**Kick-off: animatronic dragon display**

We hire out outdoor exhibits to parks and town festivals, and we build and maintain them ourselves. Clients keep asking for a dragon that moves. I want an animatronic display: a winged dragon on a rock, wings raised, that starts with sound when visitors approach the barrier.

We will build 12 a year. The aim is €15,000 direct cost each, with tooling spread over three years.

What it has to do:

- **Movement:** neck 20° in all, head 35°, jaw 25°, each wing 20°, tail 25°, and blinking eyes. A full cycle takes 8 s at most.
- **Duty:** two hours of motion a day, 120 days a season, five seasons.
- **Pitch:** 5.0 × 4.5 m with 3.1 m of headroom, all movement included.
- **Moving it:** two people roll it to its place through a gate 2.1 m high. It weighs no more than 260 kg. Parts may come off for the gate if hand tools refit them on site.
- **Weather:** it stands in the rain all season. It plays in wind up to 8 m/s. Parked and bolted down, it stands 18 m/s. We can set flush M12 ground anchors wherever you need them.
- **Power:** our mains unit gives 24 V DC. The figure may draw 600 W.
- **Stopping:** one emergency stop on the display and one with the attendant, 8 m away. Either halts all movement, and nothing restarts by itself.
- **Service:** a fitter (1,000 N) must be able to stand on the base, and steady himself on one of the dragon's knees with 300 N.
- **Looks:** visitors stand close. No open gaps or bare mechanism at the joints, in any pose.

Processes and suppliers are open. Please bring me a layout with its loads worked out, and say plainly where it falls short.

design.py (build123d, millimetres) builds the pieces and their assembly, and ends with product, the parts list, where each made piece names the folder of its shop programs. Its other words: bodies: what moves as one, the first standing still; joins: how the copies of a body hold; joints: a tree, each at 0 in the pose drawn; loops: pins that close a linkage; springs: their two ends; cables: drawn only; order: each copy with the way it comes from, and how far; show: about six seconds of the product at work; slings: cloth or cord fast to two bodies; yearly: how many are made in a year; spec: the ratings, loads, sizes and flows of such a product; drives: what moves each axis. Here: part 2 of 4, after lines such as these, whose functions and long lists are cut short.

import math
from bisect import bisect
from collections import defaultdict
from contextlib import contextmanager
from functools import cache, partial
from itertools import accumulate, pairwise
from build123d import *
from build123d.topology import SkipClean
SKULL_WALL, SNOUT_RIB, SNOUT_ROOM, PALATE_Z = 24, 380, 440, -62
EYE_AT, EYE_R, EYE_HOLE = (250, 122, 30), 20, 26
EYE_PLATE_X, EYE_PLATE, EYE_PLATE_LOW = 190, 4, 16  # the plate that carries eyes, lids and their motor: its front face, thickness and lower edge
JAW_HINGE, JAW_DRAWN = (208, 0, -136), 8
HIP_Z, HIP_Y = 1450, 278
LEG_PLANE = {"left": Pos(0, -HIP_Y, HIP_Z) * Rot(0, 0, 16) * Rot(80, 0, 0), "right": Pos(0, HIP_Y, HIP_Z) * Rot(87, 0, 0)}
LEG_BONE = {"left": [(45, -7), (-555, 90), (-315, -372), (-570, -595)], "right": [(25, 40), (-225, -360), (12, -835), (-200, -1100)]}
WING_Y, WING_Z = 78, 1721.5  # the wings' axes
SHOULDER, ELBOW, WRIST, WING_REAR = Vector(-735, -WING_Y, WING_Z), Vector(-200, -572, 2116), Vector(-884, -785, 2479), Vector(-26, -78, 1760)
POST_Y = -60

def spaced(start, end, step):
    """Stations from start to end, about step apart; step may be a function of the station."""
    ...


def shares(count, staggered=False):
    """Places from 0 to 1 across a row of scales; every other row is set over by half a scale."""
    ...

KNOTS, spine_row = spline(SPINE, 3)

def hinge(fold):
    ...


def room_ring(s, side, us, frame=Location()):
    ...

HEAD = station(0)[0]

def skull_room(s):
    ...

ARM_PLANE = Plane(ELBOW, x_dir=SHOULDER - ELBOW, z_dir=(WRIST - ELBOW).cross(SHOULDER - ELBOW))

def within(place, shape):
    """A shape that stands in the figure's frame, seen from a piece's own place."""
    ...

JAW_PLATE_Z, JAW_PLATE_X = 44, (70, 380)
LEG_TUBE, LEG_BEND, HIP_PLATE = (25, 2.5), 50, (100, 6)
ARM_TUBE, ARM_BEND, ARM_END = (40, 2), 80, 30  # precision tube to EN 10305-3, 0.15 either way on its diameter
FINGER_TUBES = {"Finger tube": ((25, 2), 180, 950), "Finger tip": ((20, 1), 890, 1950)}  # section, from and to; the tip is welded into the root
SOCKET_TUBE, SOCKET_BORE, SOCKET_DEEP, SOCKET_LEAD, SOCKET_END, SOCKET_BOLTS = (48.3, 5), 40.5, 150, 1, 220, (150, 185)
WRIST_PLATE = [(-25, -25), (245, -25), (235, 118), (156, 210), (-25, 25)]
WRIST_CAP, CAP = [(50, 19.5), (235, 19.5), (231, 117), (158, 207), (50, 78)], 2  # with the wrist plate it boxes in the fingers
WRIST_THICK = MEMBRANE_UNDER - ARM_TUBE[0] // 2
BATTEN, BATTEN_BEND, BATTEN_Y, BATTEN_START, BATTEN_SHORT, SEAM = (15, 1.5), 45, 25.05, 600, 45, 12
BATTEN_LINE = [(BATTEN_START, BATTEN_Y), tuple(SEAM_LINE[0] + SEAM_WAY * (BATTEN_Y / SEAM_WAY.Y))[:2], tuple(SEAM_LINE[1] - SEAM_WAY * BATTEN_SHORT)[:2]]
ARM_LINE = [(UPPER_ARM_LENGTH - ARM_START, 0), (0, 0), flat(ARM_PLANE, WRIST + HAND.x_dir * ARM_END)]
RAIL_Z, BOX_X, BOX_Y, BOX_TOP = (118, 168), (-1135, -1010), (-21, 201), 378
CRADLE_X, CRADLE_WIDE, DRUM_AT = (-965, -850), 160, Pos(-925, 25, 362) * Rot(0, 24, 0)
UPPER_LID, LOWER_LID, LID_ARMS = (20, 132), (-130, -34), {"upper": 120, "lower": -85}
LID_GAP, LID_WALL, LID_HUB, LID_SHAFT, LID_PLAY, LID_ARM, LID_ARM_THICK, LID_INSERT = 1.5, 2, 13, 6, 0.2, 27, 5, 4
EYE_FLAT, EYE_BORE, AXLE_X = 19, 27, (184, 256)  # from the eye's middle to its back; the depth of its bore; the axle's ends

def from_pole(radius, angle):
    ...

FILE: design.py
def make_eye():
    """The ball, glued on its lid's axle, which lies along z. The lid's hub bears on its flat back."""
    with BuildPart() as eye:
        Sphere(EYE_R)
        split(bisect_by=Plane.XY.offset(-EYE_FLAT))
        with Locations((0, 0, -EYE_FLAT)):
            Cylinder(LID_SHAFT / 2 + 0.1, EYE_BORE, align=ABOVE, mode=Mode.SUBTRACT)
    return eye.part


def lune(inside, poles, angles):
    """A slice of a shell round the eye, between two angles from the front pole and two about the axle."""
    with BuildPart() as shell:
        with BuildSketch(Plane.XZ.rotated((0, 0, min(angles)))):
            with BuildLine():
                for radius in (inside, EYE_R + LID_GAP + LID_WALL):
                    ThreePointArc(from_pole(radius, poles[0]), from_pole(radius, 90), from_pole(radius, poles[1]))
                for angle in poles:
                    Line(from_pole(inside, angle), from_pole(EYE_R + LID_GAP + LID_WALL, angle))
            make_face()
        revolve(axis=Axis.Z, revolution_arc=max(angles) - min(angles))
    return shell.part


def lid_pin(arm, hand):
    """Where a rod's bolt stands on a lid; hand -1 is the right."""
    return tuple(Vector(LID_ARM, 0).rotate(Axis.Z, hand * LID_ARMS[arm]))[:2]


LID_FACE = EYE_PLATE_X - EYE_AT[0] + LID_PLAY + 1 + LID_ARM_THICK


def eyelid(hand, *arms):
    back = EYE_PLATE_X - EYE_AT[0] + LID_PLAY
    with BuildPart() as lid:
        with BuildSketch(Plane.XY.offset(back)):
            Circle(LID_HUB / 2)
        extrude(amount=-back - EYE_FLAT - LID_PLAY)
        add(lune(EYE_R + LID_GAP, (8, 168), [hand * angle for angle in UPPER_LID]))
        with BuildSketch(Plane.XY.offset(LID_FACE)):
            for arm in arms:
                SlotCenterPoint(tuple(Vector(lid_pin(arm, hand)) / 2)[:2], lid_pin(arm, hand), 10)
            with Locations(*[lid_pin(arm, hand) for arm in arms]):
                Circle(LID_INSERT / 2, mode=Mode.SUBTRACT)
        extrude(amount=-LID_ARM_THICK)
        Hole(LID_SHAFT / 2 + 0.15)
    return lid.part


def make_left_eyelid():
    return eyelid(1, "upper")


def make_right_eyelid():
    return eyelid(-1, "upper", "lower")


def make_lower_eyelid():
    return lune(EYE_R + 0.05, (25, 155), LOWER_LID)


# ---------------------------------------------------------------- sizes of the skeleton

RAIL, POST, MAST, BEAM, LINK = (50, 2), (80, 3), (60, 3), (40, 3), (30, 2.5)  # square tubes: side, wall
FRAME_X, FRAME_Y, CROSS_X = (-1140, 310), (-340, 240), (-1115, -65, 65, 285)
CASTOR_X, CASTOR_Y, ANCHOR_X = (-1050, 215), (-316, 295), (-900, 0)  # the braked castors stand outside the far rail, where a foot has room over their pedals
ANCHOR, ANCHOR_Z, ANCHOR_SLOT = (68, 60, 8), (20, 150), (14, 44)  # an anchor foot's reach, width and thickness; its sole and top; its slot's width, and the bolt's distance from the rail
TREAD, TREAD_LINE = 9, [(-1135, -340), (-120, -340), (-120, 240), (-835, 240), (-835, -72), (-1135, -72)]  # the plywood under the slab's top, which a fitter stands on
REAR_TREAD_LINE = [(-100, 75), (300, 75), (300, 240), (-100, 240)]  # its rear piece, on the pillar's far side; it is lowered past the post's flange
PAD, DECK, DECK_X, DECK_NEAR, FOOT_PLATE, GUSSET = (104, 90, 10), 4, (-1090, -845), -90, (180, 200, 8), (48, 130, 6)
FLANGE, FLANGE_Z, FLANGE_BOLTS, CABLE_WAY, PLUG_WAY, HARNESS_Y = (200, 12), 1290, 150, 25, 46, -60
RIB, RIB_BAND, SEAT, PLATE, LEVER, LUG = 3, 15, 10, 6, 10, 6
SPINE_Z, SPINE_END, BRACE_Z = 1655, 135, 1370
MAST_CAP = 70  # a plate that closes the mast, and that the spine is welded on along both sides
LIFT_ROCKER_FOOT, SPRING_LEVER_FOOT, SWING_ROCKER_FOOT = 110, 90, 68  # how far each lever is welded along its tube from the shaft
SOCKET_DRAIN, RIB_DRAIN = (36, 5), (11, 10)  # place along the socket or over the keel, and diameter: rain runs down the belly and out at the tail's open tip
SHELF_X, SHELF, BULKHEAD_X, TORSO_RIB_X = (-655, -490), (296, 44), -403, (-790, 130)
WING_SHAFT, WING_HUB, HUB_SHIFT = 25, (40, 50, 70), 17
ROCKER_HUB, ROCKER_BOSS, HUB_PINS, STOP_BEYOND = (40, 40), 26, (10, 30), 4
SPRING_PIN_D = 8  # nominal diameter: that of the drilled hole
LIFT_SHAFT, LIFT_BLOCKS, SWING_SHAFT, SWING_BLOCKS = 25, 85, 20, 64  # diameters, and the bearings' distance from the middle
LINK_TAIL, NECK_RISE, NECK_JOINT, NAPE_JOINT = 22, 7, 262, 135
SPRING = dict(wire=5, outer=34, coils=38, free=243)
SPRING_Z, SPRING_X, SPRING_Y, SPRING_PIN = 115, -570, 23.5, (12, 80)
SPRING_COLLAR, COLLAR_Y = (22, 12), 27
CHEEK, CHEEK_Y, HIP_BOLTS = 4, 32.5, 33
SHIM = 1  # each side of the jaw's and the tail tip's fork; picked from 0.1 to 2 for the width as welded, to leave 0.2 to 0.5 of end play
KNUCKLE_BAR, LUG_GAP, LUG_LONG, FOLLOW_ARM, FOLLOW_Z = (25, 52), 33.3, 90, 45, 0
FOLLOW_SLEEVE, SLEEVE_SHORT = (15, 2), 57  # a tube that two nuts clamp over the follower's rod, which then buckles at 9 kN; it ends so far from each ball
TIP_TUBE, TIP_BEND = (20, 2), 60
# Pillow blocks by bore: shaft height, foot length, bolts apart, foot thickness, height in all, the ring's short and long end, and its outside.
BLOCKS = {25: (36.5, 140, 105, 15, 71, 14.3, 19.7, 33.7), 20: (33.3, 127, 95, 14, 65, 12.7, 18.3, 28.2)}
HOUSING_HALF, GRUB_IN = 11, 4
# Female rod ends by thread: ball width, eye width, eye, ball, length, thread length, neck, across flats.
ROD_ENDS = {10: (14, 10.5, 26, 19.05, 43, 20, 15, 17), 6: (9, 6.75, 18, 12.7, 30, 12, 10, 11), 3: (6, 4.5, 12, 7.94, 21, 10, 6.5, 7)}
THIN_NUTS, SERRATED_NUTS = {10: (16, 5), 6: (10, 3), 3: (5.5, 1.5)}, {8: (13, 8, 17.9), 6: (10, 6, 14.2), 4: (7, 4.6, 10)}  # across flats, height, flange
# Cable glands by thread: the cable, across flats, the nut's, and the height.
GLANDS = {25: (17, 30, 32, 30), 20: (12, 25, 26, 27), 16: (9, 19, 22, 23)}
# Angled plugs by thread: across the nut, the thread's length, and the height and reach of the cable's outlet.
PLUGS = {12: (16, 8, 19, 30), 8: (11, 6, 14, 22)}
# Wiper-type worm gear motors with a park switch, and the linkage that goes with each:
# box and can; fixing holes, their thread and screw; seat thickness; shoulder, seat, square and stud of the shaft; crank's height and thickness; rod end, spacer, bolt; the thread of its socket.
VOLTS = 24
MOTORS = {
    "Wing": dict(box=(120, 100, 80), can=(76, 140), holes=(92, 74), screw=(8, 16), seat=6, shaft=(24, 18, 14, 8), crank=(7, LEVER), pin=(10, 11, 35),
                 watts=150, rpm=10, torque=60, grams=5000, plug=12),
    "Large": dict(box=(110, 90, 70), can=(68, 130), holes=(84, 66), screw=(8, 16), seat=6, shaft=(20, 16, 12, 8), crank=(7, LEVER), pin=(10, 11, 35),
                  watts=100, rpm=10, torque=40, grams=3800, plug=12),
    "Medium": dict(box=(80, 70, 55), can=(54, 95), holes=(62, 52), screw=(6, 16), seat=6, shaft=(20, 16, 12, 8), crank=(7, LEVER), pin=(10, 11, 35),
                   watts=60, rpm=10, torque=24, grams=1900, plug=12),
    "Jaw": dict(box=(58, 44, 34), can=(33, 62), holes=(44, 32), screw=(4, 10), seat=4, shaft=(10, 8, 6.5, 6), crank=(4.2, 6), pin=(6, 10, 25),
                watts=30, rpm=30, torque=2, grams=520, plug=8),
    "Eyelid": dict(box=(46, 32, 22), can=(21, 32), holes=(34, 22), screw=(3, 8), seat=4, shaft=(8, 6, 5, 4), crank=(2.2, 4), pin=(3, 6, 16),
                   watts=5, rpm=45, torque=0.3, grams=160, plug=8),
}
WING_EYE, WING_EYE_CORNER = MOTORS["Wing"]["shaft"][2] + 0.04, 1  # the wing's crank is broached to fit, as its torque reverses in every turn
WING_SPACER = 20  # across the spacers under the wings' rod ends, whose wide foot keeps the rod's bending off the bolt


def lid_at(side):
    """An eye's middle, with x along its line of sight and z along its axle; side 1 is the left."""
    return HEAD * Location(Plane((EYE_AT[0], side * EYE_AT[1], EYE_AT[2]), (0, side, 0), (1, 0, 0)))


LIFT, SWING, SWAY = hinge("neck lift"), hinge("head swing") * Rot(0, 0, 180), hinge("tail sway")  # SWING and SWAY have x toward the parent
TAIL_LINK = round((hinge("tail follower").position - SWAY.position).length)
FOLLOW = SWAY * Pos(-TAIL_LINK, 0, 0)
MOTOR_SEAT_Z = -9.5
# Each drive: its motor; a frame on the hinge's axis whose z = 0 is the face of the motor's seat; where the motor's shaft stands and where its can points;
# the rocker's length and angle as drawn; the range; hand -1 mirrors all in y.
DRIVES = {
    "neck lift": dict(motor="Large", frame=Location(Plane(LIFT.position + Vector(0, BEAM[0] / 2, 0), (1, 0, 0), (0, -1, 0))), at=(200, -165, 180), rocker=(130, -88), range=(-12, 12), hand=1),
    "head swing": dict(motor="Medium", frame=SWING * Pos(0, 0, MOTOR_SEAT_Z), at=(205, 67, 0), rocker=(70, 90), range=(-22, 22), hand=-1),
    "jaw": dict(motor="Jaw", frame=HEAD * Location(Plane((JAW_HINGE[0], CHEEK_Y, JAW_HINGE[2]), (1, 0, 0), (0, 1, 0))), at=(-118, -91, 90), rocker=(65, JAW_DRAWN - 90), range=(-3.5, 24.5), hand=1),
    "eyelids": dict(motor="Eyelid", frame=lid_at(-1) * Pos(0, 0, EYE_PLATE_X - EYE_AT[0]), at=(-60, 22, 90), rocker=(LID_ARM, LID_ARMS["upper"]), range=(-48, 12), hand=-1),
    "left wing": dict(motor="Wing", frame=Location(Plane((BULKHEAD_X, -WING_Y, WING_Z), (0, -1, 0), (-1, 0, 0))), at=(-2, -225, 90), rocker=(130, -60), range=(-12.5, 12.5), hand=1),
    "right wing": dict(motor="Wing", frame=Location(Plane((BULKHEAD_X, WING_Y, WING_Z), (0, 1, 0), (-1, 0, 0))), at=(-2, -225, 90), rocker=(130, -60), range=(-12.5, 12.5), hand=-1),
    "tail sway": dict(motor="Medium", frame=SWAY * Pos(0, 0, MOTOR_SEAT_Z), at=(205, 67, 180), rocker=(70, 90), range=(-15, 15), hand=-1),
}


def four_bar(name):
    """Crank radius and rod length that rock the joint through its range, and the crank's and the rocker's pins as drawn."""
    drive = DRIVES[name]
    (length, angle), motor = drive["rocker"], Vector(drive["at"][:2])
    pins = [Vector(length, 0).rotate(Axis.Z, angle + turn) for turn in (0, *drive["range"])]
    reach, *ends = [(pin - motor).length for pin in pins]
    rod, crank = round(sum(ends) / 2, 1), round(abs(ends[0] - ends[1]) / 2 + 0.008 * length, 1)
    bend = math.degrees(math.acos((crank ** 2 + reach ** 2 - rod ** 2) / (2 * crank * reach)))
    return crank, rod, motor + (pins[0] - motor).normalized().rotate(Axis.Z, bend) * crank, pins[0]


def leverage(name):
    """The least ratio of the joint's torque to the motor's in a whole turn of the crank."""
    (crank, rod, _, rocker), motor, angles = four_bar(name), Vector(DRIVES[name]["at"][:2]), []
    for turn in range(361):
        pin = motor + Vector(crank, 0).rotate(Axis.Z, turn)
        spread = math.acos((rocker.length ** 2 + pin.length ** 2 - rod ** 2) / (2 * rocker.length * pin.length))
        angles.append(math.degrees(math.atan2(pin.Y, pin.X) + math.copysign(spread, motor.cross(rocker).Z)))
    return 1 / max(abs(b - a) for a, b in pairwise(angles))


def across(place):
    """The plane square to a place's x: its x is the place's y, its y the place's z."""
    return place * Rot(0, 90, 0) * Rot(0, 0, 90)


def mirrored(place, thick=0):
    """The place on the right side for a piece that lies from z = 0 to thick on the left."""
    plane = Plane(place) if isinstance(place, Location) else place
    origin, x, z = (Vector(v.X, -v.Y, v.Z) for v in (plane.origin + plane.z_dir * thick, plane.x_dir, plane.z_dir))
    return Location(Plane(origin, x, -z))


def on_side(side, place, thick=0):
    """A place on the left (side -1), or its match on the right."""
    return mirrored(place, thick) if side > 0 else Location(place) if isinstance(place, Plane) else place


def round_on_side(side, place):
    """The same for a round part, whose z is mirrored too."""
    return on_side(side, place) * Rot(90 + 90 * side, 0, 0)


# ---------------------------------------------------------------- tubes

TUBES, TUBE_AT = {}, {}


def strut(name, section, start, end, up=(0, 0, 1), faces=(None, None)):
    """Lists a sawn tube from start to end whose cuts lie on faces with the given normals."""
    start, end = Vector(start), Vector(end)
    way = (end - start).normalized()
    plane = Plane(start + way * 0.03, way, Vector(up) - way * Vector(up).dot(way))
    cuts = []
    for normal in faces:
        x, y, z = ((way if normal is None else Vector(normal)).dot(axis) for axis in (plane.x_dir, plane.y_dir, plane.z_dir))
        cuts.append((round(math.degrees(math.atan(-y / x)), 1), round(math.degrees(math.atan(-z / x)), 1)))
    TUBES[name] = dict(side=section[0], wall=section[1], length=math.floor((end - start).length * 10 + 0.01) / 10, cuts=cuts)
    TUBE_AT[name] = Location(plane) * Pos(-0.03, 0, 0)


def point(place, *xyz):
    return (place * Pos(*xyz)).position


def heading(place, *xyz):
    return point(place, *xyz) - place.position


SEAT_X = {bore: BLOCKS[bore][0] + SEAT for bore in BLOCKS}  # from a shaft to the back of its bearings' seat
NECK_LINK, NAPE_LINK, SWAY_LINK = LIFT * Rot(0, -NECK_RISE, 0), SWING * Rot(0, 0, 180), SWAY * Rot(0, 0, 180)
MAST_Z, SPINE_LOW = FLANGE_Z + 2 * FLANGE[1], SPINE_Z - BEAM[0] / 2
BRACE_X = -MAST[0] / 2 - (SPINE_LOW - BRACE_Z)


def meets(place, plane_point, normal):
    """Where a place's x axis meets a plane."""
    return place.position + heading(place, 1, 0, 0) * (Vector(plane_point) - place.position).dot(normal) / heading(place, 1, 0, 0).dot(normal)


def hip_plate_at(leg, under):
    """A plate under the leg's tube at the hip, with z outward and x along the tube."""
    (x0, y0), (x1, y1) = LEG_BONE[leg][:2]
    return LEG_PLANE[leg] * Rot(0, 0, math.degrees(math.atan2(y1 - y0, x1 - x0))) * Rot(180 * (leg == "right"), 0, 0) * Pos(0, 0, -LEG_TUBE[0] / 2 - under)


X, Y, Z = Vector(1, 0, 0), Vector(0, 1, 0), Vector(0, 0, 1)
RAIL_MID = sum(RAIL_Z) / 2
strut("Rail", RAIL, (FRAME_X[0], 0, RAIL_MID), (FRAME_X[1], 0, RAIL_MID))
strut("Cross tube", RAIL, (0, FRAME_Y[0] + RAIL[0], RAIL_MID), (0, FRAME_Y[1] - RAIL[0], RAIL_MID))
strut("Post", POST, (0, POST_Y, RAIL_Z[1] + FOOT_PLATE[2]), (0, POST_Y, FLANGE_Z), X)
strut("Mast", MAST, (0, 0, MAST_Z), (0, 0, SPINE_LOW - PLATE), X)
strut("Spine", BEAM, (LIFT.position.X + SEAT_X[LIFT_SHAFT], 0, SPINE_Z), (SPINE_END, 0, SPINE_Z))
strut("Brace", BEAM, (-MAST[0] / 2, 0, BRACE_Z), (BRACE_X, 0, SPINE_LOW), faces=(X, Z))
WING_MOTOR_Z, MOTOR_BAR = WING_Z + DRIVES["left wing"]["at"][1], 62  # the wing motors' shafts, and half the height of the bulkhead's bar for them
HANGER_X = BULKHEAD_X + PLATE + BEAM[0] / 2
strut("Hanger", BEAM, (HANGER_X, 0, WING_MOTOR_Z - MOTOR_BAR), (HANGER_X, 0, SPINE_LOW), X)  # it takes the wing rods' pull from the bulkhead into the spine
strut("Boom", BEAM, point(SWAY, SEAT_X[SWING_SHAFT], 0, 0), meets(SWAY, (MAST[0] / 2, 0, 0), X), faces=(None, X))
for leg, side in (("left", -1), ("right", 1)):
    face, start = hip_plate_at(leg, HIP_PLATE[1] + SEAT), Pos(0, side * MAST[0] / 2, HIP_Z) * Rot(0, 0, side * 90)
    strut(f"{leg.title()} hip tube", BEAM, start.position, meets(start, face.position, heading(face, 0, 0, 1)), faces=(None, heading(face, 0, 0, 1)))
SWING_X = heading(SWING, 1, 0, 0)
strut("Neck tube", BEAM, point(NECK_LINK, -LINK_TAIL, 0, 0), meets(NECK_LINK, point(SWING, NECK_JOINT + RIB, 0, 0), SWING_X), faces=(None, SWING_X))
strut("Neck stub", BEAM, point(SWING, SEAT_X[SWING_SHAFT], 0, 0), point(SWING, NECK_JOINT, 0, 0), heading(SWING, 0, 0, 1))
strut("Nape stub", LINK, point(NAPE_LINK, -LINK_TAIL, 0, 0), point(NAPE_LINK, NAPE_JOINT, 0, 0), heading(SWING, 0, 0, 1))
strut("Nape tube", LINK, point(NAPE_LINK, NAPE_JOINT + RIB, 0, 0), point(HEAD, -RIB / 2, 0, 0), heading(SWING, 0, 0, 1), (SWING_X, heading(HEAD, 1, 0, 0)))
strut("Tail tube", LINK, point(SWAY_LINK, -LINK_TAIL, 0, 0), point(FOLLOW, LUG_LONG + PLATE, 0, 0), heading(SWAY, 0, 0, 1))
SHAFT_HOLES = {"Neck tube": ("y", LIFT_SHAFT), "Nape stub": ("z", SWING_SHAFT), "Tail tube": ("z", SWING_SHAFT)}


def tube(name):
    side, wall, length, cuts = TUBES[name].values()
    with BuildPart() as piece:
        with BuildSketch(Plane.YZ.offset(-2 * side)):
            RectangleRounded(side, side, 1.5 * wall)
            RectangleRounded(side - 2 * wall, side - 2 * wall, 0.5 * wall, mode=Mode.SUBTRACT)
        extrude(amount=length + 4 * side)
        for x, (mitre, bevel), keep in zip((0, length), cuts, (Keep.TOP, Keep.BOTTOM)):
            split(bisect_by=Plane((x, 0, 0), z_dir=(1, -math.tan(math.radians(mitre)), -math.tan(math.radians(bevel)))), keep=keep)
        if name in SHAFT_HOLES:
            axis, bore = SHAFT_HOLES[name]
            with Locations(Pos(LINK_TAIL, 0, 0) * Rot(90 * (axis == "y"), 0, 0)):
                Hole(bore / 2)
    return piece.part


def make_rail():
    return tube("Rail")


def make_cross_tube():
    return tube("Cross tube")


def make_post():
    return tube("Post")


def make_mast():
    return tube("Mast")


def make_spine():
    return tube("Spine")


def make_brace():
    return tube("Brace")


def make_hanger():
    return tube("Hanger")


def make_boom():
    return tube("Boom")


def make_left_hip_tube():
    return tube("Left hip tube")


def make_right_hip_tube():
    return tube("Right hip tube")


def make_neck_tube():
    return tube("Neck tube")


def make_neck_stub():
    return tube("Neck stub")


def make_nape_stub():
    return tube("Nape stub")


def make_nape_tube():
    return tube("Nape tube")


def make_tail_tube():
    return tube("Tail tube")


def bent_tube(points, radius, section, holes=()):
    """A round tube bent in the XY plane; holes: (place, diameter), drilled along the place's z."""
    with BuildPart() as piece:
        with BuildLine() as path:
            FilletPolyline(*points, radius=radius)
        with BuildSketch(Plane(points[0], z_dir=Vector(points[1]) - Vector(points[0]))):
            Circle(section[0] / 2)
            Circle(section[0] / 2 - section[1], mode=Mode.SUBTRACT)
        sweep(path=path.line)
        for place, diameter in holes:
            with Locations(place):
                Cylinder(diameter / 2, 2 * section[0], mode=Mode.SUBTRACT)
    return piece.part


def make_left_leg_tube():
    return bent_tube(LEG_BONE["left"], LEG_BEND, LEG_TUBE)


def make_right_leg_tube():
    return bent_tube(LEG_BONE["right"], LEG_BEND, LEG_TUBE)


ARM_WAY = (ELBOW - SHOULDER).normalized()
SOCKET_AT = Location(Plane(SHOULDER, ARM_WAY, ARM_WAY.cross(X)))  # its bolts lie along z
SOCKET_SLANT = round(math.degrees(math.asin(ARM_WAY.X)), 1)
SOCKET_START = round(WING_HUB[0] / 2 / math.cos(math.radians(SOCKET_SLANT)) + 0.05, 1)
SOCKET_HOLES = [(Pos(along, 0, 0), 8.5) for along in SOCKET_BOLTS]
SOCKET_DRAIN_HOLE = (Pos(SOCKET_DRAIN[0], 0, 0), SOCKET_DRAIN[1])
HUB_AT = Location(Plane(SHOULDER + X * HUB_SHIFT, X, heading(SOCKET_AT, 0, 0, 1)))


def arm_holes(side):
    """The cross holes of an arm, in its own plane; side 1 is the left."""
    holes = [(within(ARM_PLANE, SOCKET_AT * place), d) for place, d in SOCKET_HOLES]
    return [(Location(Plane(place.position, z_dir=(z.X, z.Y, side * z.Z))), d) for place, d in holes for z in [heading(place, 0, 0, 1)]]


def make_left_wing_arm():
    return bent_tube(ARM_LINE, ARM_BEND, ARM_TUBE, arm_holes(1))


def make_right_wing_arm():
    return bent_tube(ARM_LINE, ARM_BEND, ARM_TUBE, arm_holes(-1))


def make_wing_socket():
    """Bored for the arm, with a lead-in, and drained at its foot."""
    radius, bottom = SOCKET_BORE / 2, SOCKET_END - SOCKET_DEEP
    with BuildPart() as socket:
        with BuildSketch(Plane.YZ):
            Circle(SOCKET_TUBE[0] / 2)
            Circle(SOCKET_TUBE[0] / 2 - SOCKET_TUBE[1], mode=Mode.SUBTRACT)
        extrude(amount=SOCKET_END)
        split(bisect_by=Plane((SOCKET_START, 0, 0), z_dir=(1, -math.tan(math.radians(SOCKET_SLANT)), 0)))
        with BuildSketch():
            Polygon((bottom, 0), (SOCKET_END, 0), (SOCKET_END, radius + SOCKET_LEAD), (SOCKET_END - SOCKET_LEAD, radius), (bottom, radius), align=None)
        revolve(axis=Axis.X, mode=Mode.SUBTRACT)
        for place, d in [*SOCKET_HOLES, SOCKET_DRAIN_HOLE]:
            with Locations(place):
                Hole(d / 2)
    return socket.part


def round_tube(section, length):
    with BuildPart() as piece:
        with BuildSketch(Plane.YZ):
            Circle(section[0] / 2)
            Circle(section[0] / 2 - section[1], mode=Mode.SUBTRACT)
        extrude(amount=length)
    return piece.part


def make_finger_tube():
    section, start, end = FINGER_TUBES["Finger tube"]
    return round_tube(section, end - start)


def make_finger_tip():
    section, start, end = FINGER_TUBES["Finger tip"]
    return round_tube(section, end - start)


def make_batten():
    side, wall = BATTEN
    with BuildPart() as batten:
        with BuildLine() as path:
            FilletPolyline(*BATTEN_LINE, radius=BATTEN_BEND)
        with BuildSketch(Plane(BATTEN_LINE[0], x_dir=(0, 1, 0), z_dir=(1, 0, 0))):
            RectangleRounded(side, side, 1.5 * wall)
            RectangleRounded(side - 2 * wall, side - 2 * wall, 0.5 * wall, mode=Mode.SUBTRACT)
        sweep(path=path.line)
    return batten.part


SLEEVE_LONG = round(math.hypot(TAIL_LINK, 2 * FOLLOW_ARM)) - 2 * SLEEVE_SHORT


def make_follower_sleeve():
    return round_tube(FOLLOW_SLEEVE, SLEEVE_LONG)


TIP_AT = FOLLOW * Rot(0, 0, 180) * Rot(90, 0, 0)  # x to the tip, y up
KNUCKLE_START, KNUCKLE_END, KNUCKLE_BORE = -14.5, KNUCKLE_BAR[1] - KNUCKLE_BAR[0] / 2, 18
TIP_SOCKET, DRILL_POINT = 20, 0.3  # the tube's depth in the knuckle; a 118 degree point's length, of its diameter
TIP_LINE = [(KNUCKLE_END - TIP_SOCKET, 0), (505, 0), (1010, 190)]


def make_tip_tube():
    return bent_tube(TIP_LINE, TIP_BEND, TIP_TUBE)


def bored_bar(wide, high, start, end, bore, axis):
    with BuildPart() as bar:
        with BuildSketch(Plane.YZ.offset(start)):
            Rectangle(wide, high)
        extrude(amount=end - start)
        with Locations(Rot(0, 90 * (axis == "x"), 0)):
            Hole(bore / 2)
    return bar.part


def make_wing_hub():
    return bored_bar(*WING_HUB[:2], -WING_HUB[2] / 2, WING_HUB[2] / 2, WING_SHAFT, "x")


def make_knuckle():
    radius, bottom = TIP_TUBE[0] / 2, KNUCKLE_END - TIP_SOCKET
    with BuildPart() as knuckle:
        add(bored_bar(KNUCKLE_BAR[0], KNUCKLE_BAR[0], KNUCKLE_START, KNUCKLE_END, KNUCKLE_BORE, "z"))  # reamed for the bushes
        with BuildSketch():  # the socket that the tip tube is welded into
            Polygon((bottom - DRILL_POINT * TIP_TUBE[0], 0), (KNUCKLE_END, 0), (KNUCKLE_END, radius), (bottom, radius), align=None)
        revolve(axis=Axis.X, mode=Mode.SUBTRACT)
    return knuckle.part


# ---------------------------------------------------------------- shafts

FLAT_SHORT = 0.3  # a motor's square stops short of its crank's face, so that the nut clamps the crank
JAW_PIN, TAIL_PIN = (10, 80, 8, 13), (12, 40, 10, 16)  # shoulder screws: shoulder and thread, each with its length
WING_SHAFT_LONG = BULKHEAD_X - MOTORS["Wing"]["crank"][0] - (SHOULDER.X + HUB_SHIFT - WING_HUB[2] / 2 - 6)
SHAFTS = {"Lift shaft": (LIFT_SHAFT, 2 * LIFT_BLOCKS + 44), "Swing shaft": (SWING_SHAFT, 2 * SWING_BLOCKS + 40), "Wing shaft": (WING_SHAFT, WING_SHAFT_LONG),
          "Eyelid shaft": (LID_SHAFT, AXLE_X[1] - AXLE_X[0]), "Spring pin": SPRING_PIN}
SHAFT_CHAMFER = 0.5
HUB_HOLES = [(Pos(0, 0, along) * Rot(90, 0, 0), SPRING_PIN_D) for along in HUB_PINS]
WING_SHAFT_HOLES = [(Pos(0, 0, LEVER - WING_SHAFT_LONG / 2) * place, d) for place, d in HUB_HOLES]


def shaft(name):
    diameter, length = SHAFTS[name]
    with BuildPart() as piece:
        Cylinder(diameter / 2, length)
        chamfer(piece.edges().filter_by(GeomType.CIRCLE), SHAFT_CHAMFER)
    return piece.part


def make_lift_shaft():
    return shaft("Lift shaft")


def make_swing_shaft():
    return shaft("Swing shaft")


def make_eyelid_shaft():
    return shaft("Eyelid shaft")


def make_spring_pin():
    return shaft("Spring pin")


def cross_drilled(blank, holes):
    with BuildPart() as piece:
        add(blank)
        for place, d in holes:
            with Locations(place):
                Hole(d / 2)
    return piece.part


def make_wing_shaft():
    return cross_drilled(shaft("Wing shaft"), WING_SHAFT_HOLES)


def make_rocker_hub():
    """Welded to the wing's rocker, and held on the shaft by two spring pins."""
    return cross_drilled(sleeve(WING_SHAFT, *ROCKER_HUB), HUB_HOLES)


def make_spring():
    with BuildPart() as spring:
        with BuildSketch():
            Circle(SPRING["outer"] / 2)
            Circle(SPRING["outer"] / 2 - SPRING["wire"], mode=Mode.SUBTRACT)
        extrude(amount=SPRING_FITTED)
        for diameter, way in ((SPRING_PIN[0], 1), (SPRING_COLLAR[0] + 1, -1)):  # the hooks, which are open below, and room for the collars
            with BuildSketch(Plane.XZ):
                with Locations((0, SPRING_HOOK), (0, SPRING_FITTED - SPRING_HOOK)):
                    Circle(diameter / 2)
                    Rectangle(SPRING["outer"], SPRING_PIN[0], align=(Align.MAX, Align.CENTER))
            extrude(amount=way * SPRING["outer"], mode=Mode.SUBTRACT)
    return spring.part


SPRING_HOOK = (SPRING_PIN[0] + SPRING["wire"]) / 2  # from a pin's middle to that of the wire behind it
SPRING_FITTED = SPRING_X - LIFT.position.X + 2 * SPRING_HOOK


# ---------------------------------------------------------------- plates

def plate(thick, outline, holes=(), corner=3):
    """A cut plate: its outline as corners or a sketch, and round holes (x, y, diameter)."""
    with BuildPart() as piece:
        with BuildSketch() as sketch:
            if isinstance(outline, list):
                add(Face(Wire.make_polygon(outline)) if Face(Wire.make_polygon(outline)).normal_at().Z > 0 else Face(Wire.make_polygon(outline[::-1])))
                if corner:
                    fillet(sketch.vertices(), corner)
            else:
                add(outline)
            for x, y, diameter in holes:
                with Locations((x, y)):
                    Circle(diameter / 2, mode=Mode.SUBTRACT)
        extrude(amount=thick)
    return piece.part


def corners(x0, x1, y0, y1):
    return [(x0, y0), (x1, y0), (x1, y1), (x0, y1)]


def centred(long, wide):
    return corners(-long / 2, long / 2, -wide / 2, wide / 2)


def pattern(long, wide, diameter, at=Location()):
    return [(*tuple(point(at, x, y, 0))[:2], diameter) for x, y in centred(long, wide)]


def motor_at(name):
    x, y, turn = DRIVES[name]["at"]
    return Pos(x, DRIVES[name]["hand"] * y, 0) * Rot(0, 0, DRIVES[name]["hand"] * turn)


def motor_holes(name, place):
    """The holes for a drive's motor in the plate that lies at place."""
    motor, at = MOTORS[DRIVES[name]["motor"]], within(place, DRIVES[name]["frame"] * motor_at(name))
    clearance = {8: 9, 6: 6.6, 4: 4.5, 3: 3.4}[motor["screw"][0]]
    return [(at.position.X, at.position.Y, motor["shaft"][0] + 2), *pattern(*motor["holes"], clearance, at)]


def castor_plate(inward):
    long, wide, thick = PAD
    return plate(thick, corners(-long / 2, long / 2, -inward, wide / 2), pattern(CASTOR_HX, CASTOR_HY, 8), 8)  # tapped M8


def make_castor_pad():
    return castor_plate(PAD[1] / 2)


def make_outrigger():
    return castor_plate(CASTOR_Y[1] - FRAME_Y[1] + RAIL[0] - 5)


def make_tread():
    return plate(TREAD, TREAD_LINE, corner=10)


def make_rear_tread():
    return plate(TREAD, REAR_TREAD_LINE, corner=10)


BOX_BOLTS, CRADLE_BOLTS = [(-1028, y) for y in (10, 122)], [(-900, DRUM_AT.position.Y + y) for y in (-55, 55)]
FLOOR_GLANDS, FLOOR_THREADS = [(-1064, y) for y in (14, 58, 102, 146)], (16, 25, 20, 16)


def make_deck():
    holes = [(x, y, 6.6) for x, y in BOX_BOLTS + CRADLE_BOLTS] + [(x, y, d + 13) for (x, y), d in zip(FLOOR_GLANDS, FLOOR_THREADS)]
    return plate(DECK, corners(*DECK_X, DECK_NEAR, FRAME_Y[1] - RAIL[0]), holes)


def make_foot_plate():
    return plate(FOOT_PLATE[2], centred(*FOOT_PLATE[:2]), [(0, 0, CABLE_WAY)], 8)


def make_gusset():
    long, high, thick = GUSSET
    return plate(thick, [(6, 0), (long, 0), (long, 10), (10, high), (0, high), (0, 6)], corner=1)


def post_flange(way):
    ways = [(0, HARNESS_Y - POST_Y / 2, way), (0, 13, 12)]  # the harness's way, and the mast's drain
    return plate(FLANGE[1], centred(FLANGE[0], FLANGE[0]), [*pattern(FLANGE_BOLTS, FLANGE_BOLTS, 17.5), *ways], 20)


def make_flange():
    return post_flange(CABLE_WAY)  # tapped M25 x 1.5 for the harness's gland


def make_mast_flange():
    return post_flange(PLUG_WAY)  # the harness's plug passes through when the figure is lifted off its post


def make_mast_cap():
    return plate(PLATE, centred(MAST_CAP, MAST_CAP))


def make_shelf():
    return plate(SEAT, centred(*SHELF), [(a * WING_Y + b * BLOCKS[WING_SHAFT][2] / 2, 0, 10) for a in (1, -1) for b in (1, -1)])  # tapped M10


def bearing_seat(bore, apart, web):
    """Two pads for pillow blocks, apart from the middle in y, and a web from x = web[0] to web[1] between them."""
    long, bolts = BLOCKS[bore][1] / 2, BLOCKS[bore][2] / 2
    half = [(long, apart + 19), (long, apart - 19), (web[1], apart - 19)]
    right = [*half, *((x, -y) for x, y in half[::-1])]
    left = [(web[0] if x == web[1] else -x, y) for x, y in right[::-1]]
    return plate(SEAT, right + left, [(a * bolts, b * apart, 10) for a in (1, -1) for b in (1, -1)])  # tapped M10


def make_lift_seat():
    middle = SPINE_Z - LIFT.position.Z
    return bearing_seat(LIFT_SHAFT, LIFT_BLOCKS, (middle - 26, middle + 26))


def make_swing_seat():
    return bearing_seat(SWING_SHAFT, SWING_BLOCKS, (-25, 25))


LIFT_MOTOR_SEAT = DRIVES["neck lift"]["frame"] * Pos(0, 0, -PLATE)


def make_lift_motor_seat():
    x, y, _ = DRIVES["neck lift"]["at"]
    top = SPINE_Z - LIFT.position.Z + 12
    return plate(PLATE, corners(x - 58, x + 58, y - 48, top), [*motor_holes("neck lift", LIFT_MOTOR_SEAT), (x, top - 100, 64)], 8)


def make_swing_motor_seat():
    x, y, _ = DRIVES["head swing"]["at"]
    return plate(PLATE, corners(x - 44, x + 44, -y - 37, -BEAM[0] / 2), motor_holes("head swing", DRIVES["head swing"]["frame"]))


def lever(base, pin, radius, thread):
    """A lever that stands on a tube's side, from the base's two ends to a round end about its pin."""
    with BuildSketch() as outline:
        with BuildLine():
            Line(*base)
            CenterArc(pin, radius, 0, 360)
        hull = sorted((Vector(p) - Vector(pin) for p in base), key=lambda v: v.cross(Vector(base[0]) + Vector(base[1]) - Vector(pin) * 2).Z)
        touch = [Vector(pin) + v.normalized().rotate(Axis.Z, way * math.degrees(math.acos(radius / v.length))) * radius for v, way in zip(hull, (1, -1))]
        add(Face(Wire.make_polygon([Vector(pin) + hull[1], Vector(pin) + hull[0], *touch])))
        with Locations(pin):
            Circle(radius)
    return plate(LEVER, outline.sketch, [(*pin, thread)])


def rocker_pin(name):
    pin = four_bar(name)[3]
    return pin.X, DRIVES[name]["hand"] * pin.Y


def make_lift_rocker():
    return lever([tuple(Vector(x, -BEAM[0] / 2).rotate(Axis.Z, -NECK_RISE))[:2] for x in (-LIFT_ROCKER_FOOT, 18)], rocker_pin("neck lift"), 16, 10)


def make_spring_lever():
    return lever([tuple(Vector(x, BEAM[0] / 2).rotate(Axis.Z, -NECK_RISE))[:2] for x in (-SPRING_LEVER_FOOT, 12)], (0, SPRING_Z), 14, SPRING_PIN[0])


def make_spring_post():
    return lever([(-30, SPINE_Z + BEAM[0] / 2 - LIFT.position.Z), (28, SPINE_Z + BEAM[0] / 2 - LIFT.position.Z)], (0, SPRING_Z), 14, SPRING_PIN[0])


def make_swing_rocker():
    return lever([(-SWING_ROCKER_FOOT, -LINK[0] / 2), (18, -LINK[0] / 2)], rocker_pin("head swing"), 15, 10)


def make_follower_lever():
    return lever([(-12, KNUCKLE_BAR[0] / 2), (26, KNUCKLE_BAR[0] / 2)], (0, FOLLOW_ARM), 14, 10)


def make_follower_anchor():
    edge = BEAM[0] / 2
    low, high = FOLLOW_ARM - 14, FOLLOW_ARM + 14
    return plate(LEVER, [(-14, low), (50, low), (50, edge), (95, edge), (95, edge + 10), (45, high), (-14, high)], [(0, FOLLOW_ARM, 10)], 2)


def crank(name):
    """Along x: its eye is square for the motor's shaft, its far end is tapped for the rod's bolt."""
    motor, throw = MOTORS[DRIVES[name]["motor"]], four_bar(name)[0]
    _, seat_d, flats, _ = motor["shaft"]
    with BuildSketch() as eye:
        if DRIVES[name]["motor"] == "Wing":
            RectangleRounded(WING_EYE, WING_EYE, WING_EYE_CORNER)
        else:
            Circle(seat_d / 2 + 0.1)
            Rectangle(flats + 0.2, flats + 0.2, mode=Mode.INTERSECT)
    with BuildSketch() as outline:
        with Locations((throw / 2, 0)):
            SlotCenterToCenter(throw, max(2 * seat_d, seat_d + 10))
        add(eye.sketch, mode=Mode.SUBTRACT)
    return plate(motor["crank"][1], outline.sketch, [(throw, 0, motor["pin"][0])])


def make_neck_crank():
    return crank("neck lift")


def make_head_crank():
    return crank("head swing")


def make_jaw_crank():
    return crank("jaw")


def make_eyelid_crank():
    return crank("eyelids")


def make_wing_crank():
    return crank("left wing")


def make_tail_crank():
    return crank("tail sway")


ROCKER_END = 15


def make_wing_rocker():
    with BuildSketch() as outline:
        Circle(ROCKER_BOSS)
        add(lever([(0, -ROCKER_BOSS), (0, ROCKER_BOSS)], (DRIVES["left wing"]["rocker"][0], 0), ROCKER_END, 10).faces().sort_by(Axis.Z)[-1].moved(Pos(0, 0, -LEVER)))
    return plate(LEVER, outline.sketch, [(0, 0, WING_SHAFT + 0.4)])


def make_wing_stop():
    """A bar under the spine that catches either rocker a little past its stroke, should a rod fail."""
    (length, angle), lowest, top = DRIVES["left wing"]["rocker"], DRIVES["left wing"]["range"][0], SPINE_LOW - WING_Z
    a, b = (Vector(x, -half).rotate(Axis.Z, angle + lowest - STOP_BEYOND) for x, half in ((0, ROCKER_BOSS), (length, ROCKER_END)))
    end = [(WING_Y + (a + (b - a) * (z - a.Y) / (b.Y - a.Y)).X, z) for z in (top, top - 20)]
    return plate(LEVER, end + [(-y, z) for y, z in end[::-1]], corner=2)


def make_hip_plate():
    return plate(HIP_PLATE[1], Circle(HIP_PLATE[0] / 2), [(0, side * HIP_BOLTS, 11) for side in (1, -1)])


def make_hip_seat():
    return plate(SEAT, Circle(HIP_PLATE[0] / 2), [(0, side * HIP_BOLTS, 10) for side in (1, -1)])  # tapped M10


def make_wrist_plate():
    return plate(WRIST_THICK, WRIST_PLATE, [(190, 55, 40), (90, 60, 40)], 6)


def make_wrist_cap():
    return plate(CAP, WRIST_CAP, corner=6)


def lug(bore, thick):
    return plate(thick, SlotCenterToCenter(2 * LUG_LONG, 28).moved(Pos(LUG_LONG, 0)) & Rectangle(2 * LUG_LONG, 40), [(0, 0, bore)])


def make_upper_lug():
    return lug(12, LUG)


def make_lower_lug():
    return lug(10, SEAT)  # tapped M10 for the shoulder screw


CHEEK_NOTCH = [(EYE_PLATE_X + 26, 59), (EYE_PLATE_X + 26, EYE_PLATE_LOW), (EYE_PLATE_X - EYE_PLATE, EYE_PLATE_LOW), (EYE_PLATE_X - EYE_PLATE, 60)]  # for the eye plate and the lids' tie rod
CHEEK_OUTLINE = [(1.5, -60), (55, -88), (150, -88), (190, -154), (226, -154), (240, -30), (SNOUT_RIB - 1.5, -26), (SNOUT_RIB - 1.5, 22), (262, 58), *CHEEK_NOTCH, (1.5, 66)]
CHEEK_WAY, NECK_WAY, BULKHEAD_WAY = (90, 34), 84, (-42, -70)  # where the cables pass

CHEEK_PLACE = {side: HEAD * Pos(0, side * (CHEEK_Y - CHEEK / 2) + CHEEK / 2, 0) * Rot(90, 0, 0) for side in (1, -1)}


def cheek(*holes):
    with BuildSketch() as outline:
        Polygon(*CHEEK_OUTLINE, align=None)
        fillet([corner for corner in outline.vertices() if (corner.X, corner.Y) != CHEEK_NOTCH[2]], 3)
    return plate(CHEEK, outline.sketch, [(*JAW_HINGE[::2], 16), (310, 8, 44), (*CHEEK_WAY, CABLE_WAY), *holes])  # the first is reamed for a bush


def make_left_cheek():
    return cheek(*motor_holes("jaw", CHEEK_PLACE[1]))


def make_right_cheek():
    return cheek((90, -35, 64))


EYE_PLATE_AT = across(HEAD * Pos(EYE_PLATE_X - EYE_PLATE, 0, 0))


def make_eye_plate():
    """A rib of the skull with an ear for each lid's axle."""
    arch = [(round(p.Y, 1), round(p.Z, 1)) for _, p in skull_room(EYE_PLATE_X - EYE_PLATE / 2)[:4]]
    half = [*arch, (EYE_AT[1] + 10, EYE_AT[2] + 8), (EYE_AT[1] + 10, EYE_PLATE_LOW)]
    holes = [(side * EYE_AT[1], EYE_AT[2], LID_SHAFT + 0.1) for side in (1, -1)] + [(0, 66, 64), (68, 52, 44)]
    return plate(EYE_PLATE, half + [(-y, z) for y, z in half[:0:-1]], holes + motor_holes("eyelids", EYE_PLATE_AT), 2)


JAW_ARM = [(-14, -16), (30, -16), (125, 30), (125, JAW_PLATE_Z), (JAW_PLATE_X[0], JAW_PLATE_Z), (14, 18)]
JAW_ARM_Y = CHEEK_Y + MOTORS["Jaw"]["crank"][0]


def make_left_jaw_arm():
    length = DRIVES["jaw"]["rocker"][0]
    return plate(PLATE, JAW_ARM + [(9, length + 10), (-9, length + 10)], [(0, 0, 10), (0, length, 6)])


def make_right_jaw_arm():
    return plate(PLATE, JAW_ARM + [(-14, 18)], [(0, 0, 8)])  # tapped M8 for the shoulder screw


def make_jaw_plate():
    wide = JAW_ARM_Y + PLATE
    return plate(RIB, [(JAW_PLATE_X[0], -wide), (130, -wide), (JAW_PLATE_X[1], -24), (JAW_PLATE_X[1], 24), (130, wide), (JAW_PLATE_X[0], wide)], [(x, 0, 30) for x in (170, 230, 290)])


# ---------------------------------------------------------------- ribs, which the hide is glued to

def room_outline(place):
    """Where a plane cuts the room inside the hide."""
    plane = Plane(place)
    near = min(spaced(0, KNOTS[-1], 20), key=lambda s: math.dist(spine_row(s)[:3], tuple(plane.origin)))
    outline = []
    for side, us in ((-1, shares(14)), (1, shares(14)[-2:0:-1])):
        for u in us:
            spot = lambda s: plane.to_local_coords(room_ring(s, side, [u])[0][1])
            a, b = near - 30, near + 30
            for _ in range(5):
                if abs(spot(b).Z) > 0.01:
                    a, b = b, b - spot(b).Z * (b - a) / (spot(b).Z - spot(a).Z)
            outline.append((round(spot(b).X, 1), round(spot(b).Y, 1)))
    return outline


def rib(outline, bars=(), square=0, holes=(), thick=RIB, open_side=None):
    """A ring with bars (x0, x1, y0, y1) across it, or a full plate; square: the tube that it is threaded on."""
    whole = Face(Wire.make_polygon(outline))
    whole = whole if whole.normal_at().Z > 0 else Face(Wire.make_polygon(outline[::-1]))
    middle = whole.center()
    with BuildSketch() as sketch:
        add(whole)
        if bars:
            add(Face(Wire.make_polygon([Vector(p) - (Vector(p) - middle).normalized() * RIB_BAND for p in outline])), mode=Mode.SUBTRACT)
            for x0, x1, y0, y1 in bars:
                with Locations(((x0 + x1) / 2, (y0 + y1) / 2)):
                    Rectangle(x1 - x0, y1 - y0)
            add(whole, mode=Mode.INTERSECT)
        if open_side:
            with Locations((open_side - 200, 0)):
                Rectangle(400, 600, mode=Mode.SUBTRACT)
        if square:
            RectangleRounded(square + 0.2, square + 0.2, 3, mode=Mode.SUBTRACT)
    return plate(thick, max(sketch.faces(), key=lambda face: face.area), holes)


UPRIGHT, LEVEL = (-32, 32, -500, 500), (-500, 500, -32, 32)
BULKHEAD_AT = across(Pos(BULKHEAD_X, 0, SPINE_Z))
JUNCTION_AT, JUNCTION, JUNCTION_HOLES, JUNCTION_LUG, JUNCTION_PITCH = (-95, -112), (146, 64, 46), (100, 39), 5, 19
JUNCTION_SCREWS = [(JUNCTION_AT[0] + side * JUNCTION_HOLES[0] / 2, JUNCTION_AT[1] + JUNCTION_HOLES[1]) for side in (1, -1)]
RIB_AT = {
    "Chest rib": across(Pos(TORSO_RIB_X[0], 0, SPINE_Z)), "Hip rib": across(Pos(TORSO_RIB_X[1], 0, SPINE_Z)), "Rump rib": across(SWAY * Pos(350, 0, 0)),
    "Neck rib": across(SWING * Pos(NECK_JOINT, 0, 0)), "Neck half rib": across(SWING * Pos(55, 0, 0)), "Nape rib": across(NAPE_LINK * Pos(NAPE_JOINT, 0, 0)),
    "Skull rib": across(HEAD * Pos(-RIB / 2, 0, 0)), "Snout rib": across(HEAD * Pos(SNOUT_RIB - RIB / 2, 0, 0)),
    "First tail rib": across(SWAY * Pos(-80, 0, 0)), "Second tail rib": across(SWAY * Pos(-330, 0, 0)), "Third tail rib": across(FOLLOW * Pos(LUG_LONG, 0, 0)),
    "First tip rib": across(TIP_AT * Rot(-90, 0, 0) * Pos(100, 0, 0)), "Second tip rib": across(TIP_AT * Rot(-90, 0, 0) * Pos(400, 0, 0)),
    "Third tip rib": across(TIP_AT * Pos(*TIP_LINE[1]) * Rot(0, 0, math.degrees(math.atan2(TIP_LINE[2][1], TIP_LINE[2][0] - TIP_LINE[1][0]))) * Rot(-90, 0, 0) * Pos(260, 0, 0)),
}


def body_rib(name, *bars, **more):
    return rib(room_outline(RIB_AT[name]), bars, **more)


def make_chest_rib():
    return body_rib("Chest rib", LEVEL, square=BEAM[0])


def make_bulkhead():
    level = WING_MOTOR_Z - SPINE_Z
    holes = motor_holes("left wing", BULKHEAD_AT) + motor_holes("right wing", BULKHEAD_AT) + [(*BULKHEAD_WAY, CABLE_WAY)]
    return rib(room_outline(BULKHEAD_AT), [(-32, 32, level, 34), (-64, 0, level, -44), (-500, 500, level - MOTOR_BAR, level + MOTOR_BAR)], BEAM[0], holes, PLATE)


def make_hip_rib():
    level = JUNCTION_SCREWS[0][1]
    return body_rib("Hip rib", (-32, 32, level, 500), (-500, 32, level - 36, level + 8), square=BEAM[0], holes=[(x, y, 3) for x, y in JUNCTION_SCREWS])


def make_rump_rib():
    return body_rib("Rump rib", UPRIGHT, square=BEAM[0])


def make_neck_rib():
    return body_rib("Neck rib", (-48, 58, -500, 500), holes=[(0, side * NECK_WAY, CABLE_WAY) for side in (1, -1)])


def make_neck_half_rib():
    return body_rib("Neck half rib", UPRIGHT, square=BEAM[0], open_side=-32)


def make_nape_rib():
    return body_rib("Nape rib", UPRIGHT)


def make_skull_rib():
    return body_rib("Skull rib", (-40, 40, -500, 500))


def make_snout_rib():
    half = [(round(p.Y, 1), round(p.Z, 1)) for _, p in skull_room(SNOUT_RIB)]
    return rib(half + [(-y, z) for y, z in half[-2:0:-1]], holes=[(0, 5, 36)])


def make_first_tail_rib():
    return body_rib("First tail rib", (-500, 500, -34, 0), (-22, 22, -34, 23), square=LINK[0])


def make_second_tail_rib():
    return body_rib("Second tail rib", (-500, 500, -34, 0), (-24, 24, -34, 14), square=LINK[0])


def make_third_tail_rib():
    return body_rib("Third tail rib", (-18, 18, -500, 500), (-500, 500, -26, -4), thick=PLATE)


def make_first_tip_rib():
    return body_rib("First tip rib", (-18, 18, -500, 500), holes=[(0, 0, TIP_TUBE[0] + 0.2)])


def drained_rib(name):
    """A full rib on the tip tube, with a drain over the keel."""
    outline = room_outline(RIB_AT[name])
    return rib(outline, holes=[(0, 0, TIP_TUBE[0] + 0.2), (0, min(y for _, y in outline) + RIB_DRAIN[0], RIB_DRAIN[1])])


def make_second_tip_rib():
    return drained_rib("Second tip rib")


def make_third_tip_rib():
    return drained_rib("Third tip rib")


# ---------------------------------------------------------------- driver box, board and the drum's cradle

SHEET, FRONT_SHEET, CRADLE_SHEET, LID, GASKET, CRADLE_SIDE = 1.5, 2.5, 3, 2, 5, 2
BOARD, BOARD_HOLES, BOARD_AT = (190, 150, 1.6), (178, 138), (sum(BOX_Y) / 2, 287)
BOARD_SCREWS = [(x * BOARD_HOLES[0] / 2, y * BOARD_HOLES[1] / 2) for x in (-1, 0, 1) for y in (-1, 1)]
# The board's terminal blocks: x of the first pole, the edge that it stands at (1 the upper), poles, pitch.
TERMINALS = {"supply": (-74, -1, 2, 9.52), "stop": (-64, 1, 4, 5.08), "drum": (-46, 1, 3, 5.08), "sensor": (-18, 1, 3, 5.08), "park": (48, 1, 8, 5.08),
             **{name: (x, -1, 2, 5.08) for name, x in zip(DRIVES, (-50, -33, -16, 9, 26, 43, 60))}}
TERMINAL_ROW = 67
STANDOFF, LID_STANDOFF, DRUM, DRUM_BOLTS, DRUM_SHIFT = 8, 6, (440, 340, 285), (70, 100), 45
DRUM_SEAT = DRUM_AT * Pos(0, 0, -CRADLE_SHEET / 2)
# Bent pieces: the middle line of the sheet, its thickness and inside radius, the plane of that line, and the width.
FRONT, BACK, LOW, HIGH = BOX_X[0] + LID + LID_STANDOFF, BOX_X[1] - SHEET / 2, RAIL_Z[1] + SHEET / 2, BOX_TOP - SHEET / 2
BENT = {
    "Box tray": dict(line=[(FRONT, LOW), (BACK, LOW), (BACK, HIGH), (FRONT, HIGH)], thick=SHEET, radius=SHEET, plane=Plane.XZ.offset(SHEET - BOX_Y[1]), wide=BOX_Y[1] - BOX_Y[0] - 2 * SHEET),
    "Cradle": dict(line=[(CRADLE_X[1], RAIL_Z[1] + CRADLE_SHEET / 2), (CRADLE_X[0] + CRADLE_SHEET, RAIL_Z[1] + CRADLE_SHEET / 2),
                         tuple(meets(DRUM_SEAT, (CRADLE_X[0] + CRADLE_SHEET, 0, 0), X))[::2], tuple(point(DRUM_SEAT, 100, 0, 0))[::2]],
                   thick=CRADLE_SHEET, radius=CRADLE_SHEET, plane=Plane.XZ.offset(-DRUM_AT.position.Y - CRADLE_WIDE / 2), wide=CRADLE_WIDE),
    "Anchor foot": dict(line=[(ANCHOR[2] / 2, ANCHOR_Z[1]), (ANCHOR[2] / 2, ANCHOR_Z[0] + ANCHOR[2] / 2), (ANCHOR[0], ANCHOR_Z[0] + ANCHOR[2] / 2)],
                        thick=ANCHOR[2], radius=12, plane=Plane.XZ.offset(-ANCHOR[1] / 2), wide=ANCHOR[1]),
}
LID_SIZE, BOX_WINDOW = (BOX_Y[1] - BOX_Y[0], 2 * (BOX_TOP - BOARD_AT[1])), (BOARD[0] + 2, BOARD[1] + 2)
LID_SCREWS = [(x * (LID_SIZE[0] + BOX_WINDOW[0]) / 4, y * (LID_SIZE[1] + BOX_WINDOW[1]) / 4) for x in (-1, 0, 1) for y in (-1, 0, 1) if x or y]
STANDOFFS = [Pos(BOX_X[1], BOARD_AT[0] + y, BOARD_AT[1] + z) * Rot(0, -90, 0) for y, z in BOARD_SCREWS]
STOP_AT = Pos(-1092, BOX_Y[1], 320) * Rot(-90, 0, 0)  # on the far side
DRUM_SCREWS = [DRUM_AT * Pos(x + DRUM_SHIFT, y, -CRADLE_SHEET) * Rot(180, 0, 0) for x, y in centred(*DRUM_BOLTS)]
SIDE_GLAND = Pos(-1092, BOX_Y[0], 250) * Rot(90, 0, 0)
VENTS, VENT_PATCH = [(x, y, 6) for x in range(-60, 61, 20) for y in range(-40, 41, 20)], (150, 110, 0.3)
CLINCH_HOLE, STANDOFF_HOLE, STOP_SEAL = 8.7, 4.2, (1.5, 1.2)  # drilled; the seal's thickness, free and fitted
SHEET_HOLES = {
    "Box tray": [*[(Pos(x, y, RAIL_Z[1]), CLINCH_HOLE) for x, y in BOX_BOLTS], *[(Pos(x, y, LOW), d + 0.3) for (x, y), d in zip(FLOOR_GLANDS, FLOOR_THREADS)],
                 *[(place, STANDOFF_HOLE) for place in STANDOFFS]],
    "Cradle": [*[(Pos(x, y, RAIL_Z[1]), CLINCH_HOLE) for x, y in CRADLE_BOLTS], *[(place, 9) for place in DRUM_SCREWS]],
    "Anchor foot": [],
}


def bent_sheet(name):
    line, thick, radius, plane, wide = BENT[name].values()
    with BuildPart() as piece:
        with BuildSketch(plane):
            with BuildLine() as middle:
                FilletPolyline(*line, radius=radius + thick / 2)
            sweep(Plane(line[0], z_dir=(0, 0, 1)) * Edge.make_line(*[(Vector(line[1]) - Vector(line[0])).normalized().rotate(Axis.Z, turn) * thick / 2 for turn in (90, -90)]), middle.wire())
        extrude(amount=wide)
        for place, diameter in SHEET_HOLES[name]:
            with Locations(place):
                Cylinder(diameter / 2, 4 * thick + 1, mode=Mode.SUBTRACT)
    return piece.part


def make_box_tray():
    return bent_sheet("Box tray")


def make_anchor_foot():
    """An M12 x 45 bolt with a large washer is slid into the slot from the side, and screwed into a flush ground anchor through a 20 mm packer."""
    wide, reach = ANCHOR_SLOT
    with BuildPart() as foot:
        add(bent_sheet("Anchor foot"))
        with BuildSketch():
            SlotCenterPoint((ANCHOR[0], 0), (reach, 0), wide)
        extrude(amount=ANCHOR_Z[0] + ANCHOR[2], mode=Mode.SUBTRACT)
    return foot.part


def box_side(place, diameter):
    return plate(SHEET, corners(FRONT, BOX_X[1], RAIL_Z[1], BOX_TOP), [(place.position.X, place.position.Z, diameter)], 0.5)


def make_box_near_side():
    return box_side(SIDE_GLAND, 16.3)


def make_box_far_side():
    return box_side(STOP_AT, 22.3)


def box_frame(thick, low, hole):
    """A frame round the box's window, from low up to the top."""
    with BuildSketch() as frame:
        Polygon(*corners(-LID_SIZE[0] / 2, LID_SIZE[0] / 2, low, LID_SIZE[1] / 2), align=None)
        RectangleRounded(*BOX_WINDOW, 2, mode=Mode.SUBTRACT)
    return plate(thick, frame.sketch, [(x, y, hole) for x, y in LID_SCREWS])


def make_box_front():
    return box_frame(FRONT_SHEET, RAIL_Z[1] - BOARD_AT[1], STANDOFF_HOLE)


def make_box_gasket():
    """Closed-cell foam, which the lid squeezes by 30% as it seats on the standoffs."""
    return box_frame(GASKET, -LID_SIZE[1] / 2, 4.5)


def make_box_lid():
    return plate(LID, centred(*LID_SIZE), [*[(x, y, 3.4) for x, y in LID_SCREWS], *VENTS], 2)


def make_cradle_side():
    under, front, floor = DRUM_AT * Pos(0, 0, -CRADLE_SHEET), CRADLE_X[0] + 1.5 * CRADLE_SHEET, RAIL_Z[1] + CRADLE_SHEET
    return plate(CRADLE_SIDE, [(front, floor), (CRADLE_X[1] - 4, floor), tuple(point(under, 92, 0, 0))[::2], tuple(meets(under, (front, 0, 0), X))[::2]], corner=4)


def make_cradle():
    return bent_sheet("Cradle")


def make_driver_board():
    return plate(BOARD[2], centred(*BOARD[:2]), [(x, y, 3.2) for x, y in BOARD_SCREWS])


# ---------------------------------------------------------------- bought parts

BELOW, ABOVE = (Align.CENTER, Align.CENTER, Align.MAX), (Align.CENTER, Align.CENTER, Align.MIN)


def turned(*profile):
    """A round part from its half section (radius, z)."""
    with BuildPart() as piece:
        with BuildSketch(Plane.XZ):
            Polygon(*profile, align=None)
        revolve(axis=Axis.Z)
    return piece.part


def screw(d, length, head, high, key=0, top=None, shoulder=None):
    """A round-headed screw with a hexagon socket; shoulder: (diameter, length) of a ground shank before the thread."""
    shank = [(d / 2, 0)] if not shoulder else [(d / 2, -shoulder[1]), (shoulder[0] / 2, -shoulder[1]), (shoulder[0] / 2, 0)]
    with BuildPart() as piece:
        add(turned((0, -length), (d / 2, -length), *shank, (head / 2, 0), (head / 2, high * (0.25 if top else 0.9)), ((top or 0.9 * head) / 2, high), (0, high)))
        if key:
            with BuildSketch(Plane.XY.offset(high)):
                RegularPolygon(key / 2, 6, major_radius=False)
            extrude(amount=-0.55 * high, mode=Mode.SUBTRACT)
    return piece.part


def cap_screw(d, length):
    return screw(d, length, {3: 5.5, 4: 7, 6: 10, 8: 13, 10: 16}[d], d, {3: 2.5, 4: 3, 6: 5, 8: 6, 10: 8}[d])


def button_screw(d, length):
    head, key = {3: (5.7, 2), 4: (7.6, 2.5), 6: (10.5, 4), 8: (14, 5)}[d]
    return screw(d, length, head, 0.55 * d, key, 0.55 * head)


def hexagon(flats, high, d, length=0, flange=0):
    """A nut, or with a length a bolt."""
    with BuildPart() as piece:
        with BuildSketch():
            RegularPolygon(flats / 2, 6, major_radius=False)
        extrude(amount=high)
        if flange:
            Cylinder(flange / 2, 1.5, align=ABOVE)
        if length:
            Cylinder(d / 2, length, align=BELOW)
        else:
            Hole(d / 2)
    return piece.part


def sleeve(bore, outside_d, length, flange=None):
    """From z = 0 up; with a flange (diameter, thickness), the flange stands on z = 0 and the sleeve hangs below."""
    if not flange:
        return turned((bore / 2, 0), (outside_d / 2, 0), (outside_d / 2, length), (bore / 2, length))
    return turned((bore / 2, flange[1] - length), (outside_d / 2, flange[1] - length), (outside_d / 2, 0), (flange[0] / 2, 0), (flange[0] / 2, flange[1]), (bore / 2, flange[1]))


def pillow_block(bore):
    """About its shaft, which lies along z; the foot faces +x."""
    high, long, bolts, foot, top, *_, rim = BLOCKS[bore]
    with BuildPart() as block:
        with BuildSketch():
            Circle(top - high)
            Polygon((0, high - top), (high - foot, -bolts / 2 + 16), (high - foot, bolts / 2 - 16), (0, top - high), align=None)
        extrude(amount=HOUSING_HALF, both=True)
        with BuildSketch(Plane.YZ.offset(high)):
            RectangleRounded(long, 38, 8)
            with Locations((bolts / 2, 0), (-bolts / 2, 0)):
                SlotOverall(18, 13, mode=Mode.SUBTRACT)
        extrude(amount=-foot)
        with Locations(Rot(0, -90, 0)):
            Cylinder(3.5, top - high + 6, align=ABOVE)  # grease nipple
        Hole(rim / 2 + 0.05)
    return block.part


def set_collar(profile, d, z):
    """A ring with a tapped hole toward -x for its grub screw."""
    with BuildPart() as ring:
        add(turned(*profile))
        with Locations(Pos(0, 0, z) * Rot(0, -90, 0)):
            Cylinder(d / 2, 30, align=ABOVE, mode=Mode.SUBTRACT)
    return ring.part


def bearing_ring(bore):
    *_, short, long, rim = BLOCKS[bore]
    side = [(rim / 2 + 2, HOUSING_HALF + 0.1), (rim / 2, HOUSING_HALF + 0.1)]
    return set_collar([(bore / 2, long), (rim / 2 + 2, long), *side, *[(r, -z) for r, z in side[::-1]], (rim / 2 + 2, -short), (bore / 2, -short)], 6, long - GRUB_IN)


def grub_screw(d, length):
    return turned((0, 0), (0, -length), (0.33 * d, -length), (d / 2, 0.17 * d - length), (d / 2, 0))


def lock_nut(d, flats, high, collar):
    return hexagon(flats, high, d) + turned((d / 2, high), (0.47 * flats, high), (0.4 * flats, high + collar), (d / 2, high + collar))


def rod_end(d):
    """The ball's bore lies along z, the shank along x."""
    _, eye_wide, eye, ball, long, thread, neck, flats = ROD_ENDS[d]
    with BuildPart() as body:
        Cylinder(eye / 2, eye_wide)
        with BuildSketch(Plane.YZ.offset(long)):
            RegularPolygon(flats / 2, 6, major_radius=False)
        extrude(amount=-0.65 * d)
        with Locations(Pos(long, 0, 0) * Rot(0, 90, 0)):
            Cylinder(neck / 2, long - (ball + eye) / 4, align=BELOW)
            Cylinder(d / 2, thread, align=BELOW, mode=Mode.SUBTRACT)
        Sphere(ball / 2 + 0.03, mode=Mode.SUBTRACT)
    return body.part


def rod_end_ball(d):
    wide, _, _, ball, *_ = ROD_ENDS[d]
    with BuildPart() as piece:
        Sphere(ball / 2)
        Box(ball, ball, wide, mode=Mode.INTERSECT)
        Hole(d / 2)
    return piece.part
